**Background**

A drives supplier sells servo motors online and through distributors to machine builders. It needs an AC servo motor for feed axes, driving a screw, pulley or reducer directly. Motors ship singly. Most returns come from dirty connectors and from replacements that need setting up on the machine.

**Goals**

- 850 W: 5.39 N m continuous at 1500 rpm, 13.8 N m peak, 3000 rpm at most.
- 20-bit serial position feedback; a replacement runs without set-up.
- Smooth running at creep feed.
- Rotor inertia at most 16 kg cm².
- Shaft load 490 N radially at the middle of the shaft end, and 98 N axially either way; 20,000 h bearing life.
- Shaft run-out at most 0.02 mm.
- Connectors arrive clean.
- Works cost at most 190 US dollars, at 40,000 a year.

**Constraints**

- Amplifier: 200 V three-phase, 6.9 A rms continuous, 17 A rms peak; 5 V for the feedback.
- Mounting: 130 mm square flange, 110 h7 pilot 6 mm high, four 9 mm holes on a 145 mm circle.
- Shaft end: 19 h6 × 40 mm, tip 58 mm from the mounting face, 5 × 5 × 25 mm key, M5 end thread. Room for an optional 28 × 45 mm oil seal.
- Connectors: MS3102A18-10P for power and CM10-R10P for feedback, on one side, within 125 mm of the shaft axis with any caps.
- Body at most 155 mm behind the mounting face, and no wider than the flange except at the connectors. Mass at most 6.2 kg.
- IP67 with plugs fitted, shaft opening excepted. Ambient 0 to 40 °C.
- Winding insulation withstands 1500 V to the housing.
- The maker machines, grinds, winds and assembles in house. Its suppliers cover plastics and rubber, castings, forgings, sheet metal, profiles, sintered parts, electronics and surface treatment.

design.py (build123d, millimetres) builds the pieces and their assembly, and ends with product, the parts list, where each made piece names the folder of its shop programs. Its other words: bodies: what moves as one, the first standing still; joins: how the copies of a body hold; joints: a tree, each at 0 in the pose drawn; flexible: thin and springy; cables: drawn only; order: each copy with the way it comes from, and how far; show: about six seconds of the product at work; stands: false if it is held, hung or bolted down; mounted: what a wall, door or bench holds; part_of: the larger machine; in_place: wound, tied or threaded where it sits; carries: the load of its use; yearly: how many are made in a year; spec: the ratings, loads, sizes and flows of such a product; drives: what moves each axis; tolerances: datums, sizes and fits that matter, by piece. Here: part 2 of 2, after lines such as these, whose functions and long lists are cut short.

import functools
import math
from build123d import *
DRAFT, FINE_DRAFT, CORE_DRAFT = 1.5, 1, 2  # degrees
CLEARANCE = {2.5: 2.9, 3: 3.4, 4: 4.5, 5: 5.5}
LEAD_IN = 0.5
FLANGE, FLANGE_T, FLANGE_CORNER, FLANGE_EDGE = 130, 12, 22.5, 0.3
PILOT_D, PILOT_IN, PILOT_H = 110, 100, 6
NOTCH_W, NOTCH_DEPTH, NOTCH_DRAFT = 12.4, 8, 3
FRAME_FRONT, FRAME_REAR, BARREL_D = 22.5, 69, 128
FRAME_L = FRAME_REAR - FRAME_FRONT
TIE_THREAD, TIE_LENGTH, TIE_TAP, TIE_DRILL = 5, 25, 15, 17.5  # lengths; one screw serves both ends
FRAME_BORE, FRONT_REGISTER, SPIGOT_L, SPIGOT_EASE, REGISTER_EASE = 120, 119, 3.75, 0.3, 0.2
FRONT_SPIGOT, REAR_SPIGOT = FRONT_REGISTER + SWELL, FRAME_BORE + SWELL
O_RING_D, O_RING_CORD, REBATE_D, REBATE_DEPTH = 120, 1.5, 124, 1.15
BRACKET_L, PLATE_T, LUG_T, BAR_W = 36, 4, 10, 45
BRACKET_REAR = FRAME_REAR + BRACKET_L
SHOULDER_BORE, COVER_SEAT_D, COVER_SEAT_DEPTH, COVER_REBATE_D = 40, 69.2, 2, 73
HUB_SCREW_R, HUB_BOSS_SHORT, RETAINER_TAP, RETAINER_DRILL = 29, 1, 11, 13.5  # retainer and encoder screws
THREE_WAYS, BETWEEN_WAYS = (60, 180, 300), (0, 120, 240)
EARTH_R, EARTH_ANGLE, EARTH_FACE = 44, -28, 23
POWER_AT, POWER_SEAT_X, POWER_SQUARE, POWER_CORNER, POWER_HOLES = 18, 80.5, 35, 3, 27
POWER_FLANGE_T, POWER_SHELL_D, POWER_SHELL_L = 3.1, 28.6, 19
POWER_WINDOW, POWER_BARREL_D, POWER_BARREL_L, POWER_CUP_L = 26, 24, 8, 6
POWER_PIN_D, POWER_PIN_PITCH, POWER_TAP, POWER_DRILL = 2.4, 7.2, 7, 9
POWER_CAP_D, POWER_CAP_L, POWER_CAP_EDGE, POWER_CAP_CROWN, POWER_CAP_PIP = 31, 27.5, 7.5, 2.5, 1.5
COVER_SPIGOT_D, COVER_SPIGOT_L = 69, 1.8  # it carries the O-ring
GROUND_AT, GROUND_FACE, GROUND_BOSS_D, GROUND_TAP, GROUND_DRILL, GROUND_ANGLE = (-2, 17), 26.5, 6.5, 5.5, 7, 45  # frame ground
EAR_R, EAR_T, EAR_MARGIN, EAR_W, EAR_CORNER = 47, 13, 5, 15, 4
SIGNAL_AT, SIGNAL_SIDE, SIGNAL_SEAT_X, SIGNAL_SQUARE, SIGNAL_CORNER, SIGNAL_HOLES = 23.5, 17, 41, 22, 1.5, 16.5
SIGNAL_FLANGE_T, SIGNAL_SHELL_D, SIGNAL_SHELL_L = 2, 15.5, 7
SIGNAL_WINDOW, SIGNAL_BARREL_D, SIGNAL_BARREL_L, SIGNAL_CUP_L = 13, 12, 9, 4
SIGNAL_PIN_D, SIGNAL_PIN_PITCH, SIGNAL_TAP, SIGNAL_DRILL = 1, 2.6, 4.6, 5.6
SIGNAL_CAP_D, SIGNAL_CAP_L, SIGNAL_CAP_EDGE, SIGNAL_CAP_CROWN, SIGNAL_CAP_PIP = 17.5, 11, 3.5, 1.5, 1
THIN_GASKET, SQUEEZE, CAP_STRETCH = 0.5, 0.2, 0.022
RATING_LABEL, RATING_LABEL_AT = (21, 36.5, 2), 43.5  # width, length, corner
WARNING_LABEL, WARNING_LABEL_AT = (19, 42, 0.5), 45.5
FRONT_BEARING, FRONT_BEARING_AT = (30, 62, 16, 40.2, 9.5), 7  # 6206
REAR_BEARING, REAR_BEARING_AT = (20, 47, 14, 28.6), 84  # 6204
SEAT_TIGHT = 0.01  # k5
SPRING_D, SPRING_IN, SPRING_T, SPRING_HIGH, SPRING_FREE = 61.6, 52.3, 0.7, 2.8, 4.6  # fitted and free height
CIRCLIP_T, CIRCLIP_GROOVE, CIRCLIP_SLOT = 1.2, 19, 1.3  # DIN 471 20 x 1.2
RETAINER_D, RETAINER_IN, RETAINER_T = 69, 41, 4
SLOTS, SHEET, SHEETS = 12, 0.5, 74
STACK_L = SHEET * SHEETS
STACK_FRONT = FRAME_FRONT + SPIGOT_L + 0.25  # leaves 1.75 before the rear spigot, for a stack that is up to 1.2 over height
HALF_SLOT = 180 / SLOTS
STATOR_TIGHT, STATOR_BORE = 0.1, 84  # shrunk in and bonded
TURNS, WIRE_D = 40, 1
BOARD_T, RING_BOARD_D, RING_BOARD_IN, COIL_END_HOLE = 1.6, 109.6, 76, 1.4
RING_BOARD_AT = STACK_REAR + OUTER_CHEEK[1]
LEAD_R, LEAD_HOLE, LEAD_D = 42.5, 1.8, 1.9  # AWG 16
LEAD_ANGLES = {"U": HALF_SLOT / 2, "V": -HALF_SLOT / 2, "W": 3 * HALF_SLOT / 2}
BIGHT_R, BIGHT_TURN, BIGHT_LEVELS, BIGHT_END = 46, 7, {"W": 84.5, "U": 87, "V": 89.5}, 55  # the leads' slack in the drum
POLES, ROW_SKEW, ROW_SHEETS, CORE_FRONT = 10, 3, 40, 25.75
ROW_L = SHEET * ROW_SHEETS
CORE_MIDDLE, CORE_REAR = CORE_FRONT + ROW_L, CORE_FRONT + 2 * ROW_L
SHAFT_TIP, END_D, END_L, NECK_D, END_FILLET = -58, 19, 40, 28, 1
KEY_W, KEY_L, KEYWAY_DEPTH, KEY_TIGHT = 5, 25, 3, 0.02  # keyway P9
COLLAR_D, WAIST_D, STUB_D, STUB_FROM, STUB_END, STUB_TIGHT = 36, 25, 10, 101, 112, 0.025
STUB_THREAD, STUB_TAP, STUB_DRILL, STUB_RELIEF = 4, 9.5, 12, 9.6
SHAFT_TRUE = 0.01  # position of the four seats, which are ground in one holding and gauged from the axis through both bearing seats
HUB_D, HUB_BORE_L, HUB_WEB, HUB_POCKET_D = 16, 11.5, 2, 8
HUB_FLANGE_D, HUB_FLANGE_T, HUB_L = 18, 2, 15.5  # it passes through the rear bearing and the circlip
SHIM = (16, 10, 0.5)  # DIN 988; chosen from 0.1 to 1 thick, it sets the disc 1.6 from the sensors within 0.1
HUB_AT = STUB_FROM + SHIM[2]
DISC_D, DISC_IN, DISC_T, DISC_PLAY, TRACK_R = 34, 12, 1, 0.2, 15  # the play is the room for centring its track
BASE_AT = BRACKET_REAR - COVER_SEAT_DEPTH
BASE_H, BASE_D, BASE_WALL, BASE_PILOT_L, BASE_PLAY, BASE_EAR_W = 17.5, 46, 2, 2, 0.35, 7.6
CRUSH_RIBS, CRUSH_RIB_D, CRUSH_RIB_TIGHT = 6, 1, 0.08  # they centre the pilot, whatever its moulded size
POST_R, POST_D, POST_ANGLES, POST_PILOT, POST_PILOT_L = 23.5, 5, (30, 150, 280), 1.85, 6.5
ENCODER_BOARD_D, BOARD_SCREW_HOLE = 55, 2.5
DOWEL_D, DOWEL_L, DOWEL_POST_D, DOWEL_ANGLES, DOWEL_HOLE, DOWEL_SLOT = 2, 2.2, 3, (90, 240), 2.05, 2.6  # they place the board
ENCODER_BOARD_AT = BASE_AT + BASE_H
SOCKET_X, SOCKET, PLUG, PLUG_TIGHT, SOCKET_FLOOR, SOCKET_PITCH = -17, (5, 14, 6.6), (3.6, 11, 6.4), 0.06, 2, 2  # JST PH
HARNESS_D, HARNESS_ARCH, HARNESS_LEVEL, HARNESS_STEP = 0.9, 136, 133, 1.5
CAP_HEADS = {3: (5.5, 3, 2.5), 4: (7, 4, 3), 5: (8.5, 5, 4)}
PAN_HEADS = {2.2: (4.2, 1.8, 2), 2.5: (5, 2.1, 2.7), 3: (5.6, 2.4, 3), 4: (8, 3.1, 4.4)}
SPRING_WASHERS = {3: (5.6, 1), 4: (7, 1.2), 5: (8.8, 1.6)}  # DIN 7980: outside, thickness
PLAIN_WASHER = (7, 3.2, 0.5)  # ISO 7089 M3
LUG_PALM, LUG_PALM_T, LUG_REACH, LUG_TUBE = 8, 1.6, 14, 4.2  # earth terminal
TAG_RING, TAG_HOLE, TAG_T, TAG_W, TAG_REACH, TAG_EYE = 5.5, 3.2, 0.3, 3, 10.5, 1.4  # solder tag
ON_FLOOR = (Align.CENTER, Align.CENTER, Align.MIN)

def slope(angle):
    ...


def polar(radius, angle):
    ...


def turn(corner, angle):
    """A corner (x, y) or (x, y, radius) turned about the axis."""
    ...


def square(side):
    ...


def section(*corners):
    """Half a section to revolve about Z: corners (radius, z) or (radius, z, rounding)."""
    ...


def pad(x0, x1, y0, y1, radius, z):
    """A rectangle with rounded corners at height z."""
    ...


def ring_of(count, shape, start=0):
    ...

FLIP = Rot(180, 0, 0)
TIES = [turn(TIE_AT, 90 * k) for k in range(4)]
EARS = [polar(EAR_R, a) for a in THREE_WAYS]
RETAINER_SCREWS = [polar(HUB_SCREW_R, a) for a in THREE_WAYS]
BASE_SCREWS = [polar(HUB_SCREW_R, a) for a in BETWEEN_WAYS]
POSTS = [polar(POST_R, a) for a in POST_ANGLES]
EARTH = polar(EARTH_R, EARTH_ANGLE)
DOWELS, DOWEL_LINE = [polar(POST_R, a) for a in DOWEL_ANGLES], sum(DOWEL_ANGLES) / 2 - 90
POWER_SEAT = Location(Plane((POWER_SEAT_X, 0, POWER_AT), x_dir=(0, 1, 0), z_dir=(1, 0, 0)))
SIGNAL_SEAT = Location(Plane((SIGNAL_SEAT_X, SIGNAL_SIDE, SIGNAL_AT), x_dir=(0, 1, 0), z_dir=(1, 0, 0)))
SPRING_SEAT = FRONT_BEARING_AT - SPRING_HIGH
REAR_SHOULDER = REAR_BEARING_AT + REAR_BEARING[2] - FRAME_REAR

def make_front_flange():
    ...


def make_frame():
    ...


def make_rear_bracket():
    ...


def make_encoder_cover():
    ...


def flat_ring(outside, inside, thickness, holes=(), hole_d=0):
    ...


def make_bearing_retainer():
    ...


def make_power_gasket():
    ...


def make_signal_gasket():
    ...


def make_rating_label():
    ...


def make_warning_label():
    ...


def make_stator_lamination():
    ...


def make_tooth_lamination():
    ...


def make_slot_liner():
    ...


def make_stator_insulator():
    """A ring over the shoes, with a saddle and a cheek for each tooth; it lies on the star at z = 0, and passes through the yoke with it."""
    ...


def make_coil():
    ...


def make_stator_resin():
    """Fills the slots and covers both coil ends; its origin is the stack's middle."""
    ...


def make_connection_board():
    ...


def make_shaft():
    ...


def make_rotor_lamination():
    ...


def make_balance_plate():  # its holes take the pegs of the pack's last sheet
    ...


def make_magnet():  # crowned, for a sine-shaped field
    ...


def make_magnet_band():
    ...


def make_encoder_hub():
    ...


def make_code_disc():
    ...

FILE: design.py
@functools.cache
def make_encoder_base():
    """A sleeve round the disc, with a pilot for the bracket, three ears, and three posts and two dowels for the board."""
    fine, r, pilot, wall_h = slope(FINE_DRAFT), BASE_D / 2, (SHOULDER_BORE - BASE_PLAY) / 2, BASE_H - 2
    with BuildPart() as base:
        revolve(section((pilot - 1.5, -BASE_PILOT_L), (pilot - 0.4, -BASE_PILOT_L), (pilot, 0.4 - BASE_PILOT_L), (pilot, 0), (r, 0), (r - wall_h * fine, wall_h),
                        (r - BASE_WALL + wall_h * fine, wall_h), (r - BASE_WALL, BASE_WALL, 0.5), (pilot - 1.4, BASE_WALL, 0.5)), Axis.Z)
        rib = CRUSH_RIB_D / 2
        with PolarLocations((SHOULDER_BORE + CRUSH_RIB_TIGHT) / 2 - rib, CRUSH_RIBS):
            add(Solid.revolve(section((0, 0), (rib, 0), (rib, 0.8 - BASE_PILOT_L), (rib / 2, 0.3 - BASE_PILOT_L), (0, 0.3 - BASE_PILOT_L)), 360, Axis.Z))
        ear = extrude(pad(r - 1.5, HUB_SCREW_R + BASE_EAR_W / 2, -BASE_EAR_W / 2, BASE_EAR_W / 2, 1, 0), amount=BASE_WALL, taper=FINE_DRAFT, mode=Mode.PRIVATE)
        add(ring_of(3, ear, BETWEEN_WAYS[0]))
        with Locations(*BASE_SCREWS):
            Cylinder(CLEARANCE[3] / 2, BASE_WALL, align=ON_FLOOR, mode=Mode.SUBTRACT)
        cored = BASE_H - POST_PILOT_L - 1.5
        with Locations(*POSTS):
            Cone(POST_D / 2 + BASE_H * fine, POST_D / 2, BASE_H, align=ON_FLOOR)
            Cone(POST_D / 2 - 1.1, POST_D / 2 - 1.1 - cored * fine, cored, align=ON_FLOOR, mode=Mode.SUBTRACT)
        with Locations(*[(x, y, BASE_H - POST_PILOT_L) for x, y in POSTS]):
            Cone(POST_PILOT / 2 - POST_PILOT_L * fine / 2, POST_PILOT / 2, POST_PILOT_L, align=ON_FLOOR, mode=Mode.SUBTRACT)
        post, pin, step, top = DOWEL_POST_D / 2, DOWEL_D / 2, BASE_H - 0.3, BASE_H + DOWEL_L
        with Locations(*DOWELS):
            add(Solid.revolve(section((0, 0), (post + step * fine, 0), (post, step), (pin, step), (pin, top - 0.4), (pin - 0.4, top), (0, top)), 360, Axis.Z))
    return base.part


def make_encoder_board():
    with BuildPart() as board:
        Cylinder(ENCODER_BOARD_D / 2, BOARD_T, align=ON_FLOOR)
        with Locations(*POSTS):
            Hole(BOARD_SCREW_HOLE / 2)
        with BuildSketch():
            with Locations(DOWELS[0]):
                Circle(DOWEL_HOLE / 2)
            with Locations(DOWELS[1]):  # a slot that points at the first hole
                SlotOverall(DOWEL_SLOT, DOWEL_HOLE, rotation=DOWEL_LINE)
        extrude(amount=BOARD_T, mode=Mode.SUBTRACT)
    return board.part


def make_harness_socket():
    depth, width, height = SOCKET
    with BuildPart() as socket:
        Box(depth, width, height, align=ON_FLOOR)
        with Locations((0, 0, SOCKET_FLOOR)):
            Box(PLUG[0] - PLUG_TIGHT, PLUG[1] - PLUG_TIGHT, height, align=ON_FLOOR, mode=Mode.SUBTRACT)
        with Locations((depth / 2, 0, SOCKET_FLOOR)):  # keyway
            Box(depth, 3 * SOCKET_PITCH + 0.2, height, align=ON_FLOOR, mode=Mode.SUBTRACT)
    return socket.part


def make_harness_plug():
    with BuildPart() as plug:
        Box(*PLUG, align=ON_FLOOR)
        with Locations((SOCKET[0] / 4, 0, 0)):  # key
            Box(SOCKET[0] / 2, 3 * SOCKET_PITCH, PLUG[2], align=ON_FLOOR)
    return plug.part


# ---------------------------------------------------------------- bought parts

POWER_PINS = square(POWER_PIN_PITCH)
POWER_CONTACTS = dict(zip("BADC", POWER_PINS))  # clockwise from the key, seen from the plug
SIGNAL_PINS = [(SIGNAL_PIN_PITCH * (k - (n - 1) / 2), SIGNAL_PIN_PITCH * row) for row, n in ((1, 3), (0, 4), (-1, 3)) for k in range(n)]


def receptacle(side, corner, flange_t, holes, thread, shell_d, shell_l, barrel_d, barrel_l, pins, pin_d, cup_l):
    """A box receptacle: square flange on z = 0, shell with key and pins above, barrel with solder cups below."""
    top, bore, floor = flange_t + shell_l, 0.42 * shell_d, flange_t + 0.25 * shell_l
    with BuildPart() as body:
        with BuildSketch():
            RectangleRounded(side, side, corner)
            with Locations(*square(holes)):
                Circle(CLEARANCE[thread] / 2, mode=Mode.SUBTRACT)
        extrude(amount=flange_t)
        revolve(section((0, -barrel_l), (barrel_d / 2, -barrel_l), (barrel_d / 2, flange_t), (shell_d / 2, flange_t), (shell_d / 2, top - LEAD_IN),
                        (shell_d / 2 - LEAD_IN, top), (bore, top), (bore, floor), (0, floor)), Axis.Z)
        with Locations((0, -bore, floor)):
            Box(pin_d, pin_d, top - floor - 1, align=ON_FLOOR)
        with Locations(*pins):
            add(Solid.revolve(section((0, -barrel_l - cup_l), (0.7 * pin_d, -barrel_l - cup_l), (0.7 * pin_d, 0), (pin_d / 2, 0), (pin_d / 2, top - 2, 0.4 * pin_d), (0, top - 2)), 360, Axis.Z))
    return body.part


def make_power_receptacle():
    return receptacle(POWER_SQUARE, POWER_CORNER, POWER_FLANGE_T, POWER_HOLES, 3, POWER_SHELL_D, POWER_SHELL_L, POWER_BARREL_D, POWER_BARREL_L,
                      POWER_PINS, POWER_PIN_D, POWER_CUP_L)


def make_signal_receptacle():
    return receptacle(SIGNAL_SQUARE, SIGNAL_CORNER, SIGNAL_FLANGE_T, SIGNAL_HOLES, 2.5, SIGNAL_SHELL_D, SIGNAL_SHELL_L, SIGNAL_BARREL_D, SIGNAL_BARREL_L,
                      SIGNAL_PINS, SIGNAL_PIN_D, SIGNAL_CUP_L)


def dust_cap(outside, length, edge, crown, pip, shell_d):
    """A dipped vinyl cap with a low crown and the pip of its last drip, a little tight on its shell."""
    r, bore = outside / 2, shell_d / 2 * (1 - CAP_STRETCH)
    wall = r - bore
    with BuildPart() as cap:
        revolve(section((bore, 0), (r, 0), (r, length - crown, edge), (1.8 * pip, length, 2 * pip), (0.6 * pip, length + pip, pip), (0, length + pip),
                        (0, length - wall), (r / 5, length - wall, bore), (bore, length - crown - wall, edge - wall)), Axis.Z)
    return cap.part


def make_power_cap():
    return dust_cap(POWER_CAP_D, POWER_CAP_L, POWER_CAP_EDGE, POWER_CAP_CROWN, POWER_CAP_PIP, POWER_SHELL_D)


def make_signal_cap():
    return dust_cap(SIGNAL_CAP_D, SIGNAL_CAP_L, SIGNAL_CAP_EDGE, SIGNAL_CAP_CROWN, SIGNAL_CAP_PIP, SIGNAL_SHELL_D)


def make_inner_ring(bore, outside, width, ring, ball=0):
    with BuildPart() as inner:
        revolve(section((bore / 2, 0, 1), (ring / 2, 0), (ring / 2, width), (bore / 2, width, 1)), Axis.Z)
        if ball:  # raceway
            with Locations((0, 0, width / 2)):
                Torus((bore + outside) / 4, ball / 2 + 0.02, mode=Mode.SUBTRACT)
    return inner.part


def make_outer_ring(bore, outside, width, ring, ball=0):
    """With the balls and both seals, which lie 0.3 below its faces."""
    r, lip, race = outside / 2, ring / 2 + 0.1, outside / 2 - 0.12 * (outside - bore)
    with BuildPart() as outer:
        revolve(section((lip, 0.3), (race, 0.3), (race, 0), (r, 0, 0.6), (r, width, 0.6), (race, width), (race, width - 0.3), (lip, width - 0.3)), Axis.Z)
        if ball:  # the row of balls, as one ring
            with Locations((0, 0, width / 2)):
                Torus((bore + outside) / 4, ball / 2)
    return outer.part


def make_wave_spring():
    """Three waves, drawn 0.2 into the ring that they press."""
    wave = (SPRING_HIGH + 0.2 - SPRING_T) / 2
    rim = lambda d: Edge.make_spline([(*polar(d / 2, a), wave + wave * math.cos(math.radians(3 * a))) for a in range(0, 360, 10)], periodic=True)
    with BuildPart() as spring:
        extrude(Face.make_surface_from_curves(rim(SPRING_IN), rim(SPRING_D)), amount=SPRING_T, dir=(0, 0, 1))
    return spring.part


def make_circlip():
    inner, lug, back, gap, eye = CIRCLIP_GROOVE / 2, 4, 2.6, 3.6, 2
    across = gap / 2 + lug / 2
    with BuildPart() as ring:
        with BuildSketch() as flat:
            with Locations((0, 0.2 * back)):
                Circle(inner + 0.8 * back)
            with Locations((-across, -0.6 * inner), (across, -0.6 * inner)):
                Rectangle(lug, inner + lug, align=(Align.CENTER, Align.MAX))
            Circle(inner + lug, mode=Mode.INTERSECT)
            Circle(inner, mode=Mode.SUBTRACT)
            Rectangle(gap, inner + 2 * lug, align=(Align.CENTER, Align.MAX), mode=Mode.SUBTRACT)
            fillet(flat.vertices(), 0.15 * back)
            down = math.sqrt((inner + lug - eye) ** 2 - across**2)
            with Locations((-across, -down), (across, -down)):
                Circle(eye / 2, mode=Mode.SUBTRACT)
        extrude(amount=CIRCLIP_T)
    return ring.part


def make_key():
    with BuildPart() as key:
        Box(KEY_L, KEY_W, KEY_W, align=ON_FLOOR)
        chamfer(key.edges(), 0.3)
    return key.part


def make_o_ring(bore):
    with BuildPart() as ring:
        Torus((bore + O_RING_CORD) / 2, O_RING_CORD / 2)
    return ring.part


def make_ground_tag():
    with BuildPart() as tag:
        with BuildSketch():
            Circle(TAG_RING / 2)
            with Locations((TAG_REACH / 2, 0)):
                SlotCenterToCenter(TAG_REACH, TAG_W)
            Circle(TAG_HOLE / 2, mode=Mode.SUBTRACT)
            with Locations((TAG_REACH, 0)):
                Circle(TAG_EYE / 2, mode=Mode.SUBTRACT)
        extrude(amount=TAG_T)
    return tag.part


def make_earth_terminal():
    barrel = LUG_REACH / 2
    with BuildPart() as lug:
        with BuildSketch():
            Circle(LUG_PALM / 2)
            with Locations((LUG_PALM / 4, 0)):
                Rectangle(LUG_PALM / 2 + 0.2, LUG_PALM)
            Circle(4.3 / 2, mode=Mode.SUBTRACT)
        extrude(amount=LUG_PALM_T)
        for x, width, height, radius in ((LUG_PALM / 2, LUG_PALM, LUG_PALM_T, 0.3), (barrel, LUG_TUBE, LUG_TUBE, LUG_TUBE / 2 - 0.02)):
            with BuildSketch(Plane.YZ.offset(x)):
                with Locations((0, height / 2)):
                    RectangleRounded(width, height, radius)
        loft()
        with BuildSketch(Plane.YZ.offset(barrel)):
            with Locations((0, LUG_TUBE / 2)):
                Circle(LUG_TUBE / 2)
                Circle(1.3, mode=Mode.SUBTRACT)
        extrude(amount=barrel)
    return lug.part


def make_cap_screw(d, length):
    head, high, key = CAP_HEADS[d]
    with BuildPart() as screw:
        revolve(section((0, -length), (0.38 * d, -length), (d / 2, 0.12 * d - length), (d / 2, 0), (head / 2, 0), (head / 2, 0.9 * high), (0.45 * head, high), (0, high)), Axis.Z)
        with BuildSketch(Plane.XY.offset(high)):
            RegularPolygon(key / 2, 6, major_radius=False)
        extrude(amount=-0.55 * high, mode=Mode.SUBTRACT)
    return screw.part


def make_pan_screw(d, length, point=0.12):
    head, high, cross = PAN_HEADS[d]
    with BuildPart() as screw:
        revolve(section((0, -length), (max(0.5 - point, 0.1) * d, -length), (d / 2, point * d - length), (d / 2, 0), (head / 2, 0), (head / 2, high, 0.5 * high), (0, high)), Axis.Z)
        with BuildSketch(Plane.XY.offset(high)):
            Rectangle(cross, 0.22 * d)
            Rectangle(0.22 * d, cross)
        extrude(amount=-0.55 * high, mode=Mode.SUBTRACT)
    return screw.part


def make_spring_washer(d):
    outside, thick = SPRING_WASHERS[d]
    with BuildPart() as washer:
        add(flat_ring(outside, d + 0.1, thick))
        with Locations(Location((outside / 2, 0, thick / 2), (30, 0, 0))):
            Box(outside / 2, 0.12 * thick + 0.1, 4 * thick, mode=Mode.SUBTRACT)
    return washer.part


# ---------------------------------------------------------------- places

MOTOR = Location(Plane((0, 0, FLANGE / 2), x_dir=(-1, 0, 0), z_dir=(0, 1, 0)))
BRACKET, COVER = MOTOR * Pos(0, 0, FRAME_REAR), MOTOR * Pos(0, 0, BRACKET_REAR)
STACK = MOTOR * Pos(0, 0, STACK_FRONT + STACK_L / 2)
SQUEEZED = THIN_GASKET * (1 - SQUEEZE)
POWER, SIGNAL = BRACKET * POWER_SEAT * Pos(0, 0, SQUEEZED), COVER * SIGNAL_SEAT * Pos(0, 0, SQUEEZED)
FRONT_TIES = [MOTOR * Pos(x, y, NOTCH_DEPTH) * FLIP for x, y in TIES]
REAR_TIES = [BRACKET * Pos(x, y, LUG_T) for x, y in TIES]
POWER_SCREWS = [POWER * Pos(x, y, POWER_FLANGE_T) for x, y in square(POWER_HOLES)]
EARTH_TERMINAL = BRACKET * Pos(*EARTH, EARTH_FACE) * Rot(0, 0, EARTH_ANGLE - 110) * FLIP
GROUND_TAG = COVER * Pos(*GROUND_AT, GROUND_FACE) * Rot(0, 0, GROUND_ANGLE) * FLIP
ON_RETAINER = [MOTOR * Pos(x, y, REAR_BEARING_AT - RETAINER_T) * FLIP for x, y in RETAINER_SCREWS]
ROWS = [MOTOR * Pos(0, 0, CORE_MIDDLE) * end for end in (FLIP, Pos())]
MAGNET_PLACES = [row * Rot(0, 0, ROW_SKEW / 2 + 360 * k / POLES) for row in ROWS for k in range(POLES)]
HARNESS_SOCKET = MOTOR * Pos(SOCKET_X, 0, ENCODER_BOARD_AT + BOARD_T)
BOARD_SIDE = MOTOR * Pos(0, 0, ENCODER_BOARD_AT)
ON_BASE_WASHERS = [MOTOR * Pos(x, y, BASE_AT + BASE_WALL + PLAIN_WASHER[2]) for x, y in BASE_SCREWS]


def at(z, x=0, y=0):
    return MOTOR * Pos(x, y, z)


def on_barrel(angle, z):
    return at(z) * Rot(0, 0, angle) * Location(Plane((BARREL_D / 2, 0, 0), x_dir=(0, 1, 0), z_dir=(1, 0, 0)))


def over(place, thread):
    """On top of a spring washer."""
    return place * Pos(0, 0, SPRING_WASHERS[thread][1])


if __name__ == "__main__":
    stator_lamination, tooth_lamination, rotor_lamination = make_stator_lamination(), make_tooth_lamination(), make_rotor_lamination()
    magnet, coil, balance_plate, o_ring = make_magnet(), make_coil(), make_balance_plate(), make_o_ring(O_RING_D)
    washer_m3, washer_m4, washer_m5 = make_spring_washer(3), make_spring_washer(4), make_spring_washer(5)
    tie_screw, power_screw = make_cap_screw(TIE_THREAD, TIE_LENGTH), make_pan_screw(3, 10)
    retainer_screw, cover_screw, signal_screw = make_cap_screw(4, 16), make_pan_screw(4, 20), make_pan_screw(2.5, 6)
    base_screw, base_washer, board_screw = make_cap_screw(3, 8), flat_ring(*PLAIN_WASHER), make_pan_screw(2.2, 6.5, point=0.8)
    assembly = Compound(children=[
        MOTOR * make_front_flange(),  # Front flange-1
        at(FRAME_FRONT) * make_frame(),  # Frame-1
        BRACKET * make_rear_bracket(),  # Rear bracket-1
        COVER * make_encoder_cover(),  # Encoder cover-1
        *[at(z) * o_ring for z in (FRAME_FRONT + REBATE_DEPTH / 2, FRAME_REAR - REBATE_DEPTH / 2)],  # Frame O-ring
        *[place * washer_m5 for place in FRONT_TIES + REAR_TIES],  # Housing spring washer
        *[over(place, 5) * tie_screw for place in FRONT_TIES + REAR_TIES],  # Housing screw
        *[at(STACK_FRONT + SHEET * k) * stator_lamination for k in range(SHEETS)],  # Stator lamination
        *[at(STACK_FRONT + SHEET * k) * tooth_lamination for k in range(SHEETS)],  # Tooth lamination
        *[STACK * Rot(0, 0, HALF_SLOT * (2 * k + 1)) * make_slot_liner() for k in range(SLOTS)],  # Slot liner
        *[STACK * end * Pos(0, 0, STACK_L / 2) * make_stator_insulator() for end in (FLIP, Pos())],  # Stator insulator
        *[STACK * Rot(0, 0, 2 * HALF_SLOT * k) * coil for k in range(SLOTS)],  # Coil
        STACK * make_stator_resin(),  # Stator resin-1
        at(RING_BOARD_AT) * make_connection_board(),  # Connection board-1
        MOTOR * make_shaft(),  # Shaft-1
        at(SHAFT_TIP + KEY_L / 2, END_D / 2 - KEYWAY_DEPTH) * Rot(0, 90, 0) * make_key(),  # Key-1
        *[row * Pos(0, 0, ROW_L) * balance_plate for row in ROWS],  # Balance plate
        *[row * Pos(0, 0, SHEET * k) * rotor_lamination for row in ROWS for k in range(ROW_SHEETS)],  # Rotor lamination
        *[place * magnet for place in MAGNET_PLACES],  # Magnet
        at(CORE_FRONT) * make_magnet_band(),  # Magnet band-1
        at(SPRING_SEAT) * make_wave_spring(),  # Wave spring-1
        at(FRONT_BEARING_AT) * make_inner_ring(*FRONT_BEARING),  # Front bearing inner ring-1
        at(FRONT_BEARING_AT) * make_outer_ring(*FRONT_BEARING),  # Front bearing outer ring-1
        at(REAR_BEARING_AT) * make_inner_ring(*REAR_BEARING),  # Rear bearing inner ring-1
        at(REAR_BEARING_AT) * make_outer_ring(*REAR_BEARING),  # Rear bearing outer ring-1
        at(REAR_BEARING_AT + REAR_BEARING[2]) * make_circlip(),  # Circlip-1
        at(REAR_BEARING_AT - RETAINER_T) * make_bearing_retainer(),  # Bearing retainer-1
        *[place * washer_m4 for place in ON_RETAINER],  # Retainer spring washer
        *[over(place, 4) * retainer_screw for place in ON_RETAINER],  # Retainer screw, thread lock
        EARTH_TERMINAL * make_earth_terminal(),  # Earth terminal-1
        EARTH_TERMINAL * Pos(0, 0, LUG_PALM_T) * washer_m4,  # Earth spring washer-1
        over(EARTH_TERMINAL * Pos(0, 0, LUG_PALM_T), 4) * make_cap_screw(4, 8),  # Earth screw-1
        POWER * Pos(0, 0, -(THIN_GASKET + SQUEEZED) / 2) * make_power_gasket(),  # Power gasket-1
        POWER * Rot(0, 0, -90) * make_power_receptacle(),  # Power receptacle-1
        *[place * washer_m3 for place in POWER_SCREWS],  # Receptacle spring washer
        *[over(place, 3) * power_screw for place in POWER_SCREWS],  # Power receptacle screw
        POWER * Pos(0, 0, POWER_FLANGE_T) * make_power_cap(),  # Power dust cap-1
        at(BASE_AT) * make_encoder_base(),  # Encoder base-1
        *[at(BASE_AT + BASE_WALL, x, y) * base_washer for x, y in BASE_SCREWS],  # Base washer
        *[place * washer_m3 for place in ON_BASE_WASHERS],  # Base spring washer
        *[over(place, 3) * base_screw for place in ON_BASE_WASHERS],  # Base screw
        at(STUB_FROM) * flat_ring(*SHIM),  # Hub shim-1
        at(HUB_AT) * make_encoder_hub(),  # Encoder hub-1
        at(HUB_AT + HUB_L) * make_code_disc(),  # Code disc-1
        at(HUB_AT + HUB_BORE_L + HUB_WEB) * make_cap_screw(STUB_THREAD, 10),  # Hub screw, thread lock-1
        BOARD_SIDE * make_encoder_board(),  # Encoder board-1
        *[BOARD_SIDE * Pos(x, y, BOARD_T) * board_screw for x, y in POSTS],  # Board screw
        HARNESS_SOCKET * make_harness_socket(),  # Harness socket-1
        HARNESS_SOCKET * Pos(0, 0, SOCKET_FLOOR) * make_harness_plug(),  # Harness plug-1
        at(BRACKET_REAR - REBATE_DEPTH / 2) * make_o_ring(COVER_SPIGOT_D),  # Cover O-ring-1
        GROUND_TAG * make_ground_tag(),  # Ground tag-1
        GROUND_TAG * Pos(0, 0, TAG_T) * washer_m3,  # Ground spring washer-1
        over(GROUND_TAG * Pos(0, 0, TAG_T), 3) * make_pan_screw(3, 6),  # Ground screw-1
        *[COVER * Pos(x, y, EAR_T) * washer_m4 for x, y in EARS],  # Cover spring washer
        *[over(COVER * Pos(x, y, EAR_T), 4) * cover_screw for x, y in EARS],  # Cover screw
        SIGNAL * Pos(0, 0, -(THIN_GASKET + SQUEEZED) / 2) * make_signal_gasket(),  # Encoder receptacle gasket-1
        SIGNAL * make_signal_receptacle(),  # Encoder receptacle-1
        *[SIGNAL * Pos(x, y, SIGNAL_FLANGE_T) * signal_screw for x, y in square(SIGNAL_HOLES)],  # Encoder receptacle screw, thread lock
        SIGNAL * Pos(0, 0, SIGNAL_FLANGE_T) * make_signal_cap(),  # Encoder dust cap-1
        on_barrel(0, RATING_LABEL_AT) * make_rating_label(),  # Rating label-1
        on_barrel(90, WARNING_LABEL_AT) * make_warning_label(),  # Warning label-1
    ])


def world(place, x=0, y=0, z=0):
    return [round(v, 3) for v in (place * Pos(x, y, z)).position]


def heading(place, x, y, z):
    return [round(a - b, 3) for a, b in zip(world(place, x, y, z), world(place))]


def copies(name, count):
    return [f"{name}-{k + 1}" for k in range(count)]


def way(place, point, direction):
    return [world(place, *point), heading(place, *direction)]


def lead(diameter, colour, start, bight, end):
    """A wire from one terminal to another, through the points of its bight."""
    points = [start[0], *[world(MOTOR, *point) for point in bight], end[0]]
    legs = [(Vector(b) - Vector(a)).normalized() for a, b in zip(points, points[1:])]
    between = [[point, [round(v, 3) for v in before + after]] for point, before, after in zip(points[1:], legs, legs[1:])]
    return {"d": diameter, "finish": f"{colour} plastic", "through": [["stator", *point] for point in (start, *between, end)]}


def power_cup(contact):
    return way(POWER, (*POWER_CONTACTS[contact], -POWER_BARREL_L - POWER_CUP_L), (0, 0, 1))


def on_arc(radius, angle, z):
    return (*polar(radius, angle), z)


def u_turn(angle, side, z):
    """From the inner lane of the drum to the outer one; side is the sense in which the lead arrives."""
    half_circle = [(*turn((BIGHT_R - BIGHT_TURN * math.cos(a), side * BIGHT_TURN * math.sin(a)), angle), z) for a in (k * math.pi / 4 for k in range(5))]
    return [on_arc(BIGHT_R - BIGHT_TURN, angle - 8 * side, z), *half_circle, on_arc(BIGHT_R + BIGHT_TURN, angle - 8 * side, z)]


def phase_lead(phase, contact, colour, *way_out):
    """From its pad on the connection board, round a bight behind the board, and through the seat to its solder cup."""
    start, z = LEAD_ANGLES[phase], BIGHT_LEVELS[phase]
    rise = [on_arc(LEAD_R - (1 - c), start + math.degrees(BIGHT_TURN * (1 - c) / LEAD_R), z - BIGHT_TURN * (1 - s)) for c, s in (polar(1, a) for a in (20, 45, 70, 90))]
    bight = [*rise, *u_turn(BIGHT_END, 1, z), on_arc(BIGHT_R + BIGHT_TURN, 30, z), *way_out]
    return lead(LEAD_D, colour, way(MOTOR, on_arc(LEAD_R, start, RING_BOARD_AT + BOARD_T), (0, 0, 1)), bight, power_cup(contact))


def signal_cup(contact):
    return way(SIGNAL, (*SIGNAL_PINS[contact - 1], -SIGNAL_BARREL_L - SIGNAL_CUP_L), (0, 0, 1))


def harness_wire(position, contact, colour):
    """From the plug on the encoder board, in a loop under the cover's top, to its solder cup; each wire at its own level."""
    step, (side, up) = position - 3, SIGNAL_PINS[contact - 1]
    y, level, top = SOCKET_PITCH * step, HARNESS_LEVEL + HARNESS_STEP * step, SOCKET_FLOOR + PLUG[2]
    loop = [(SOCKET_X + 5, y - 1, HARNESS_ARCH), (y / 2 - 5, y - 10, level), (4, side - 17, level), (13 - side, -9, level - 1), (12 - side, 7, level - 2),
            (19, SIGNAL_SIDE + side - 1, BRACKET_REAR + SIGNAL_AT + up + 1)]
    return lead(HARNESS_D, colour, way(HARNESS_SOCKET, (0, y, top), (0, 0, 1)), loop, signal_cup(contact))


def put(names, side, travel):
    return {"put": [names] if isinstance(names, str) else names, "from": side, "travel": travel}


def made(folder, material, finish, **more):
    return {"folder": folder, "material": material, "finish": finish, **more}


def fit(diameter, z, size, ra=1.6, position=0.025):
    """A round seat on the axis."""
    return {"at": [diameter / 2, 0, z], "size": size, "position": position, "ra": ra}


def face_at(radius, z, place):
    """A face square to the axis, within plus or minus place."""
    return {"at": [radius, 0, z], "place": place}


def pack(name, sheets, side, *more):
    return {"group": name, "steps": [{"put": sheets[:1]}, *[put(sheet, side, 5) for sheet in sheets[1:]], *more]}


def screw(size):
    return {"bought": size, "finish": "zinc steel"}


def spring_washer(d, grams):
    outside, thick = SPRING_WASHERS[d]
    return {"bought": f"spring lock washer M{d}, DIN 7980, square section, {d + 0.1} x {outside} x {thick}", "material": "zinc steel", "finish": "zinc steel", "grams": grams}


FRONT, REAR, SIDE, ABOVE = [0, -1, 0], [0, 1, 0], [-1, 0, 0], [0, 0, 1]
PAINT = "#1d1e22 paint"
STATOR_SHEETS, TOOTH_SHEETS, ROTOR_SHEETS = copies("Stator lamination", SHEETS), copies("Tooth lamination", SHEETS), copies("Rotor lamination", 2 * ROW_SHEETS)
FRONT_PACK, REAR_PACK = ROTOR_SHEETS[:ROW_SHEETS], ROTOR_SHEETS[ROW_SHEETS:]
COILS, LINERS, MAGNETS = copies("Coil", SLOTS), copies("Slot liner", SLOTS), copies("Magnet", 2 * POLES)
TIE_WASHERS, TIE_SCREWS = copies("Housing spring washer", 8), copies("Housing screw", 8)
FRONT_BEARING_NAME = "deep groove ball bearing 6206-2RS, 30 x 62 x 16"

product = {
    "name": "AC servo motor, 850 W, 130 mm flange",
    "yearly": 40000,
    "pieces": {
        # The machined faces of the painted pieces are masked and stay bright, so that they seat, pass heat and share the earth
        "Front flange": made("front_flange", "aluminium A356", PAINT),  # gravity die, as its solid corners are too thick for pressure casting
        "Frame": made("frame", "aluminium 6063-T6", PAINT),
        "Rear bracket": made("rear_bracket", "aluminium A380", PAINT),
        "Encoder cover": made("encoder_cover", "aluminium A380", PAINT),

        "Shaft": made("shaft", "steel C45", "bright steel"),
        "Stator lamination": made("stator_lamination", "electrical steel M400-50A", "grey steel"),
        "Tooth lamination": made("tooth_lamination", "electrical steel M400-50A", "grey steel"),
        "Rotor lamination": made("rotor_lamination", "electrical steel M400-50A", "grey steel"),
        "Balance plate": made("balance_plate", "stainless steel 304", "stainless steel"),
        "Stator insulator": made("stator_insulator", "PBT-GF30 V0", "#e8e2d0 plastic"),
        "Slot liner": made("slot_liner", "PET", "white plastic"),  # class F polyester laminate
        "Connection board": made("connection_board", "FR4", "green"),
        "Bearing retainer": made("bearing_retainer", "structural steel S355", "zinc steel"),
        "Encoder hub": made("encoder_hub", "aluminium 6061-T6", "aluminium"),
        "Encoder base": made("encoder_base", "PPS-GF40", "#cdbf9c plastic"),
        "Encoder board": made("encoder_board", "FR4", "green"),
        "Power gasket": made("power_gasket", "rubber NBR", "black rubber"),
        "Encoder receptacle gasket": made("signal_gasket", "rubber NBR", "black rubber"),
        "Rating label": made("rating_label", "PET", "#d4d6d6 plastic"),
        "Warning label": made("warning_label", "PET", "white plastic"),
        # Wire, resin and tape are bought by the reel or drum; each is wound or poured in place, and drawn as one solid
        "Coil": {"bought": f"enamelled copper winding wire {WIRE_D} mm, grade 2, class F, {TURNS} turns", "material": "copper", "finish": "copper", "grams": 37},
        "Stator resin": {"bought": "filled epoxy potting resin for vacuum casting, class F", "material": "epoxy resin", "finish": "#3a3530 plastic", "grams": 104},
        "Magnet": {"bought": "NdFeB arc magnet N42SH, 21 x 20 x 3.2, nickel-plated", "material": "NdFeB", "finish": "nickel", "grams": 8.3},
        "Magnet band": {"bought": "glass banding tape 0.2 mm, resin-impregnated", "material": "glass fibre", "finish": "#c9b87a plastic", "grams": 4},
        "Front bearing inner ring": {"bought": FRONT_BEARING_NAME, "material": "bearing steel 100Cr6", "finish": "bright steel", "grams": 55},
        "Front bearing outer ring": {"bought": FRONT_BEARING_NAME, "material": "bearing steel 100Cr6", "finish": "bright steel", "grams": 145},
        "Rear bearing inner ring": {"bought": "BEARING 6204"},  # sealed and greased for life, 6204-2RS
        "Rear bearing outer ring": {"bought": "BEARING 6204"},
        "Wave spring": {"bought": f"wave spring washer for bearing 6206, {SPRING_D} x {SPRING_IN} x {SPRING_T}, {SPRING_FREE} free, 120 N at {SPRING_HIGH}",
                        "material": "spring steel", "finish": "bright steel", "grams": 4.6, "flexible": True},
        "Circlip": {"bought": "shaft circlip DIN 471 20 x 1.2, groove 19 x 1.3", "material": "spring steel", "finish": "blackened spring steel", "grams": 1.3},
        "Key": {"bought": "square-ended parallel key DIN6885 B 5 x 5 x 25, steel C45", "material": "steel C45", "finish": "bright steel", "grams": 4.9},
        "Frame O-ring": {"bought": f"ORING {O_RING_D}x{O_RING_CORD}"},
        "Cover O-ring": {"bought": f"ORING {COVER_SPIGOT_D}x{O_RING_CORD}"},
        "Hub shim": {"bought": "shim ring 10 x 16 x 0.5, steel, DIN 988", "material": "steel strip, cold rolled", "finish": "steel", "grams": 0.48},
        "Code disc": {"bought": "reflective code disc, chrome on glass, 34 x 12 x 1", "material": "glass", "finish": "chrome", "grams": 2},
        "Power receptacle": {"bought": "circular connector MS3102A18-10P, 4 pins, 500 V 23 A", "material": "aluminium", "finish": PAINT, "grams": 30},
        "Encoder receptacle": {"bought": "circular connector CM10-R10P, 10 pins, 200 V 3 A", "material": "zinc", "finish": PAINT, "grams": 11},
        "Power dust cap": {"bought": "vinyl dust cap 28 x 27", "material": "soft PVC rubber", "finish": "#121318 plastic", "grams": 5.5},
        "Encoder dust cap": {"bought": "vinyl dust cap 15.2 x 10", "material": "soft PVC rubber", "finish": "#121318 plastic", "grams": 1},
        "Harness socket": {"bought": "JST PH socket B5B-PH-SM4-TB, 5 pins, 2 A, 105 C", "material": "PA6", "finish": "#efe9d8 plastic", "grams": 0.4},
        "Harness plug": {"bought": "JST PH plug PHR-5, 5 pins, 2 A, 105 C", "material": "PA6", "finish": "white plastic", "grams": 0.3},
        "Earth terminal": {"bought": "bare ring terminal 2.5 mm2, M4", "material": "copper, tinned", "finish": "tin", "grams": 1.2},
        "Ground tag": {"bought": "solder tag M3, straight", "material": "brass, tinned", "finish": "tinned", "grams": 0.1},
        "Housing screw": screw(f"ISO4762 M{TIE_THREAD}x{TIE_LENGTH}"),
        "Retainer screw, thread lock": screw("ISO4762 M4x16"),
        "Hub screw, thread lock": screw("ISO4762 M4x10"),
        "Earth screw": screw("ISO4762 M4x8"),
        "Ground screw": screw("ISO7045 M3x6"),
        "Base screw": screw("ISO4762 M3x8"),
        "Cover screw": screw("ISO7045 M4x20"),
        "Power receptacle screw": screw("ISO7045 M3x10"),
        "Encoder receptacle screw, thread lock": screw("ISO7045 M2.5x6"),
        "Board screw": screw("TAPPING 2.2x6.5"),
        "Base washer": {"bought": "ISO7089 M3"},
        "Housing spring washer": spring_washer(5, 0.42),
        "Earth spring washer": spring_washer(4, 0.2),
        "Retainer spring washer": spring_washer(4, 0.2),
        "Cover spring washer": spring_washer(4, 0.2),
        "Receptacle spring washer": spring_washer(3, 0.1),
        "Base spring washer": spring_washer(3, 0.1),
        "Ground spring washer": spring_washer(3, 0.1),
    },
    "bodies": {
        "stator": ["Front flange-1"],
        "rotor": ["Shaft-1", "Key-1", *copies("Balance plate", 2), *ROTOR_SHEETS, *MAGNETS, "Magnet band-1", "Front bearing inner ring-1", "Rear bearing inner ring-1",
                  "Circlip-1", "Hub shim-1", "Encoder hub-1", "Code disc-1", "Hub screw, thread lock-1"],
    },
    "joins": [
        # Laser seams run along each pack, in the grooves of the yoke and of the teeth's ends
        *[[a, b, "weld"] for sheets in (STATOR_SHEETS, TOOTH_SHEETS) for a, b in zip(sheets, sheets[1:])],
        *[[tooth, yoke, "press"] for tooth, yoke in zip(TOOTH_SHEETS, STATOR_SHEETS)],  # the wound star goes into the warmed yoke as one
        # The frame is heated to 160 C, and the stator goes in wet with a retaining compound for 175 C. The shrink centres it and grips up to 65 C at least;
        # above that the bond holds: 0.02 MPa of shear at peak torque and 2 MPa of tension at 105 C, on the whole seat.
        *[[sheet, "Frame-1", how] for sheet in STATOR_SHEETS for how in ("press", "glue")],
        *[[part, "Stator resin-1", "glue"] for part in (*COILS, *LINERS, *copies("Stator insulator", 2), "Connection board-1",
                                                        STATOR_SHEETS[0], STATOR_SHEETS[-1], TOOTH_SHEETS[0], TOOTH_SHEETS[-1])],
        *[[coil, "Connection board-1", "solder"] for coil in COILS],
        *[[a, b, "press"] for sheets in (FRONT_PACK, REAR_PACK) for a, b in zip(sheets, sheets[1:])],  # interlocked in the die, peg in pit
        *[[sheet, "Shaft-1", "press"] for sheet in ROTOR_SHEETS],  # each pack in one stroke, on a knurl, which is drawn smooth
        *[[ring, "Shaft-1", "press"] for ring in ("Front bearing inner ring-1", "Rear bearing inner ring-1", "Encoder hub-1")],
        ["Key-1", "Shaft-1", "press"],  # tight on its two flanks only; in use the load's hub shuts it in
        ["Circlip-1", "Shaft-1", "snap"],  # opened with pliers
        ["Balance plate-1", FRONT_PACK[-1], "glue"], ["Balance plate-2", REAR_PACK[-1], "glue"],
        *[[magnet, (FRONT_PACK, REAR_PACK)[k // POLES][ROW_SHEETS // 2], "glue"] for k, magnet in enumerate(MAGNETS)],  # to all sheets of its row
        *[["Magnet band-1", magnet, "glue"] for magnet in MAGNETS],  # by its own resin, cured in place
        ["Code disc-1", "Encoder hub-1", "glue"],  # a tough UV-curing film on the hub's flange, cured once the track runs true
        ["Harness socket-1", "Encoder board-1", "solder"],
        ["Harness plug-1", "Harness socket-1", "press"],  # its contacts and friction lock hold it, and it pulls out by hand
        ["Power dust cap-1", "Power receptacle-1", "press"], ["Encoder dust cap-1", "Encoder receptacle-1", "press"],
        ["Rating label-1", "Frame-1", "glue"], ["Warning label-1", "Frame-1", "glue"],
    ],
    "joints": [{"name": "shaft", "type": "hinge", "on": "stator", "moves": "rotor", "at": world(MOTOR, z=STACK_FRONT + STACK_L / 2), "axis": FRONT}],
    "drives": [{"joint": "shaft", "by": ["Stator resin-1", "Magnet band-1"], "rated": 5.39, "peak": 13.8, "speed": 3000 * 6, "brake": False}],
    # Power: three phases, 200 V, 6.9 A rated and 17 A peak, from the amplifier in its cabinet, which also holds the fuses, the overload trip and the torque-off input.
    #   Receptacle pins A, B, C -> leads U, V, W (AWG 16) -> connection board -> twelve coils in star. Pin D -> earth lead -> its own screw in the rear bracket.
    # Encoder: 5 V, 0.15 A, from the amplifier. Receptacle pins 4, 9, 2, 1, 10 -> harness (5 V, 0 V, /PS, PS, frame ground) -> encoder board, which answers on RS-485.
    #   Pin 10 -> tag on its own screw in the cover, which bonds the cable's shield to the housing.
    # It has no brake, fan or stop button. The power leads reach 60 mm or more out of the seat, so that they are threaded through before the bracket closes,
    # and soldered in the open; their slack then lies behind the connection board, where nothing turns. The harness is plugged with the cover lifted.
    "cables": [
        phase_lead("U", "A", "red", (51, 11, 87), (53.5, 1, 87.5), (58.5, -3.4, 89.5)),
        phase_lead("V", "B", "white", (50.5, 14.5, 89.8), (53, 7.5, 90.3), (59, 3.8, 90.6)),
        phase_lead("W", "C", "blue", (50.5, 14.5, 84.2), (53, 7.5, 83.8), (59, 3.8, 83.4)),
        lead(LEAD_D, "green", way(EARTH_TERMINAL, (LUG_REACH - 3, 0, LUG_TUBE / 2), (1, 0, 0)),
             [on_arc(40.5, -58, 89), *u_turn(-78, -1, 87), on_arc(52.5, -55, 84.5), on_arc(52.5, -33, 83.4), (50.5, -14.5, 83.4), (53, -7.5, 83.4), (59, -3.8, 83.4)], power_cup("D")),
        lead(HARNESS_D, "green", way(GROUND_TAG, (TAG_REACH, 0, TAG_T + HARNESS_D / 2), (1, 0, 0)), [(10, 26, 129.5), (16, 24, 127.5), (22, 20.5, 126)], signal_cup(10)),
        *[harness_wire(position, contact, colour) for position, (contact, colour) in enumerate(((4, "red"), (9, "black"), (2, "white"), (1, "blue"), (10, "green")), 1)],
    ],
    # Soldering the leads and balancing are steps too, which put no piece in, and so is the setting of the encoder:
    #   each bracket is gauged from its bearing's inner ring to the encoder's seat, and the shaft that goes with it from shoulder to shoulder, which gives the shim;
    #   with the shaft turning in its own bearings, the disc is nudged under a camera until its track runs true within 2 um, and cured;
    #   at last the zero to phase U and an error map against a reference encoder are stored
    "order": [
        pack("yoke", STATOR_SHEETS, REAR),  # welded, and then ground on its rim
        pack("wound star", TOOTH_SHEETS, REAR,
             put(LINERS, REAR, 45),  # their flaps stand open until the coils are wound
             put("Stator insulator-1", FRONT, 10),
             put("Stator insulator-2", REAR, 10),
             {"put": COILS, "in_place": "wound"}),
        {"group": "wound stator", "steps": [
            {"put": ["@yoke"]},
            put("@wound star", REAR, 55),
            put("Connection board-1", REAR, 10),
            {"put": ["Stator resin-1"], "in_place": "poured"}]},
        {"group": "bracket", "steps": [  # on the bench, open side up
            {"put": ["Rear bracket-1"]},
            put(["Rear bearing inner ring-1", "Rear bearing outer ring-1"], FRONT, 40),
            put("Bearing retainer-1", FRONT, 25),
            put(copies("Retainer spring washer", 3), FRONT, 20),
            put(copies("Retainer screw, thread lock", 3), FRONT, 35),
            put("Earth terminal-1", FRONT, 30),
            put("Earth spring washer-1", FRONT, 30),
            put("Earth screw-1", FRONT, 40),
            put("Frame O-ring-2", FRONT, 15)]},
        pack("front pack", FRONT_PACK, FRONT, put("Balance plate-1", FRONT, 5)),
        pack("rear pack", REAR_PACK, REAR, put("Balance plate-2", REAR, 5)),
        {"group": "rotor", "steps": [
            {"put": ["Shaft-1"]},
            put("@front pack", REAR, 95),
            put("@rear pack", REAR, 75),
            *[put(magnet, heading(place, 1, 0, 0), 10) for magnet, place in zip(MAGNETS, MAGNET_PLACES)],
            {"put": ["Magnet band-1"], "in_place": "wound"},
            put("Hub shim-1", REAR, 15),
            put("Encoder hub-1", REAR, 15),  # the shaft stands with its tip on the anvil, and has no bearing on yet
            put(["Front bearing inner ring-1", "Front bearing outer ring-1"], FRONT, 85)]},
        {"group": "cover", "steps": [
            {"put": ["Encoder cover-1"]},
            put("Encoder receptacle gasket-1", SIDE, 10),
            put("Encoder receptacle-1", SIDE, 15),
            put(copies("Encoder receptacle screw, thread lock", 4), SIDE, 20),
            put("Ground tag-1", FRONT, 35),
            put("Ground spring washer-1", FRONT, 35),
            put("Ground screw-1", FRONT, 40),
            put("Cover O-ring-1", FRONT, 10)]},
        {"group": "board", "steps": [{"put": ["Encoder board-1"]}, put("Harness socket-1", REAR, 5)]},
        {"put": ["Frame-1"]},
        put("@wound stator", REAR, 60),
        put("@bracket", REAR, 45),  # with no rotor to pull at it, and the leads in view through the stator's bore
        put(TIE_WASHERS[4:], REAR, 35),
        put(TIE_SCREWS[4:], REAR, 60),
        put("Power gasket-1", SIDE, 10),
        put("Power receptacle-1", SIDE, 20),
        put(copies("Receptacle spring washer", 4), SIDE, 25),
        put(copies("Power receptacle screw", 4), SIDE, 35),
        put("@rotor", FRONT, 105),  # drawn in by a guide rod that passes through the hub into its rear thread, against a sleeve on the rear bearing's inner ring
        put("Circlip-1", REAR, 25),
        put("Wave spring-1", FRONT, 70),
        put("Frame O-ring-1", FRONT, 90),
        put("Front flange-1", FRONT, 90),
        put(TIE_WASHERS[:4], FRONT, 20),
        put(TIE_SCREWS[:4], FRONT, 40),
        put("Hub screw, thread lock-1", REAR, 20),
        put("Code disc-1", REAR, 5),
        put("Encoder base-1", REAR, 20),
        put(copies("Base washer", 3), REAR, 20),
        put(copies("Base spring washer", 3), REAR, 20),
        put(copies("Base screw", 3), REAR, 30),
        put("@board", REAR, 10),
        put(copies("Board screw", 3), REAR, 15),
        put("Harness plug-1", REAR, 10),
        put("@cover", REAR, 35),
        put(copies("Cover spring washer", 3), REAR, 30),
        put(copies("Cover screw", 3), REAR, 45),
        put("Key-1", SIDE, 10),
        put("Rating label-1", SIDE, 10),
        put("Warning label-1", ABOVE, 10),
        put("Power dust cap-1", SIDE, 25),
        put("Encoder dust cap-1", SIDE, 15),
    ],
    "show": [
        {"move": {"shaft": -90}, "seconds": 1},
        {"move": {"shaft": 180}, "seconds": 1},
        {"move": {"shaft": 1260}, "seconds": 2.5, "steady": True},
        {"move": {"shaft": 720}, "seconds": 1.5},
    ],
    "tolerances": {
        "Front flange": {"general": "ISO 2768-mK", "datums": [[FLANGE / 2 - 3, 0, 0], [PILOT_D / 2, 0, -PILOT_H / 2]], "features": [
            fit(PILOT_D, -PILOT_H / 2, "h7"), fit(FRONT_BEARING[1], FRONT_BEARING_AT + 5, "H6", 0.8), fit(FRONT_SPIGOT, FRAME_FRONT + 2, "h6"),
            face_at(BARREL_D / 2 - 1, FRAME_FRONT, 0.05), face_at(FRONT_SPIGOT / 2 - 1, FRAME_FRONT + SPIGOT_L, 0.05)]},
        "Frame": {"general": "ISO 2768-mK", "datums": [[BARREL_D / 2 - 1, 0, 0], [FRAME_BORE / 2, 0, FRAME_L / 2]], "features": [
            fit(FRAME_BORE, FRAME_L / 2, "H6"), fit(FRONT_REGISTER, SPIGOT_L - 1, "H6"), face_at(BARREL_D / 2 - 1, FRAME_L, 0.05),
            face_at((FRAME_BORE + FRONT_REGISTER) / 4, STACK_FRONT - FRAME_FRONT, 0.05)]},
        "Rear bracket": {"general": "ISO 2768-mK", "datums": [[BARREL_D / 2 - 1, 0, 0], [REAR_SPIGOT / 2, 0, -2]], "features": [
            fit(REAR_SPIGOT, -2, "h6"), fit(REAR_BEARING[1], REAR_SHOULDER - 5, "H6", 0.8), fit(SHOULDER_BORE, REAR_SHOULDER + 2, "H7"),
            {"at": [COVER_SEAT_D / 2, 0, BRACKET_L - COVER_SEAT_DEPTH + 0.4], "size": "H9"}, face_at(REAR_SPIGOT / 2 - 1, -SPIGOT_L, 0.05),
            face_at(SHOULDER_BORE / 2 + 2, REAR_SHOULDER, 0.05), face_at(SHOULDER_BORE / 2 + 3, BRACKET_L - COVER_SEAT_DEPTH, 0.05),
            face_at(COVER_REBATE_D / 2 - 1, BRACKET_L - REBATE_DEPTH, 0.03), face_at(EAR_R, BRACKET_L, 0.03)]},
        "Encoder cover": {"general": "ISO 2768-mK", "datums": [[COVER_SPIGOT_D / 2 + 1, 0, 0]], "features": [
            {"at": [COVER_SPIGOT_D / 2, 0, -1], "size": "h9"}, face_at(COVER_SPIGOT_D / 2 - 0.6, -COVER_SPIGOT_L, 0.05)]},
        # The height of the yoke and tooth packs is held to 37 +1.2/-0.3, and that of each rotor pack to 20 +0.6/-0.3, by the count of sheets;
        # the yoke's rim is ground after welding, since a punched edge can't hold the shrink fit
        "Stator lamination": {"general": "ISO 2768-mK", "features": [{"at": [(FRAME_BORE + STATOR_TIGHT) / 2, 0, SHEET / 2], "size": "js7"}]},
        "Shaft": {"general": "ISO 2768-mK", "features": [
            fit(END_D, SHAFT_TIP + END_L - 5, "h6", 0.8, SHAFT_TRUE), fit(FRONT_BEARING[0] + SEAT_TIGHT, FRONT_BEARING_AT + 5, "h5", 0.4, SHAFT_TRUE),
            fit(REAR_BEARING[0] + SEAT_TIGHT, REAR_BEARING_AT + 5, "h5", 0.4, SHAFT_TRUE), fit(STUB_D + STUB_TIGHT, STUB_FROM + 5, "h5", 0.4, SHAFT_TRUE),
            face_at(WAIST_D / 2 - 1, REAR_BEARING_AT, 0.05), face_at(STUB_D / 2 + 2, STUB_FROM, 0.05)]},
        "Encoder hub": {"general": "ISO 2768-mK", "datums": [[HUB_D / 2 - 1, 0, 0], [STUB_D / 2, 0, HUB_BORE_L / 2]], "features": [
            fit(STUB_D, HUB_BORE_L / 2, "H6", 0.8), fit(DISC_IN - DISC_PLAY, HUB_L + DISC_T / 3, "h8"), face_at(HUB_FLANGE_D / 2 - 1, HUB_L, 0.03)]},
        "Encoder base": {"general": "ISO 2768-mK", "datums": [[BASE_D / 2 - 1, 0, 0], [*polar((SHOULDER_BORE - BASE_PLAY) / 2, 180 / CRUSH_RIBS), -1]], "features": [
            {"at": [POSTS[0][0] + POST_D / 3, POSTS[0][1], BASE_H], "place": 0.1}]},
    },
    "carries": [{"on": ["Shaft-1"], "newtons": 490}],
    "stands": False,
    "mounted": ["Front flange-1"],
    "part_of": "machine feed axis",
    "spec": {
        # IP67 holds with the plugs on and not at the shaft, which has no oil seal; "ambient" is the air at the encoder board, at rated load in a 40 C room
        "grams": 5600, "volts": 200, "watts": 850, "ip": 67, "rpm": 3000, "celsius": [0, 40], "ambient": 90, "size": [None, 199, 130],
        "mates": [["Front flange-1", "PCD 145"], ["Shaft-1", "M5"]],
        "loads": [{"on": "Shaft-1", "newtons": 490, "way": [0, 0, -1], "at": world(MOTOR, z=SHAFT_TIP + END_L / 2)},
                  {"on": "Shaft-1", "newtons": 98, "way": REAR, "at": world(MOTOR, z=SHAFT_TIP)},
                  {"joint": "shaft", "newton_metres": 13.8}],
    },
}
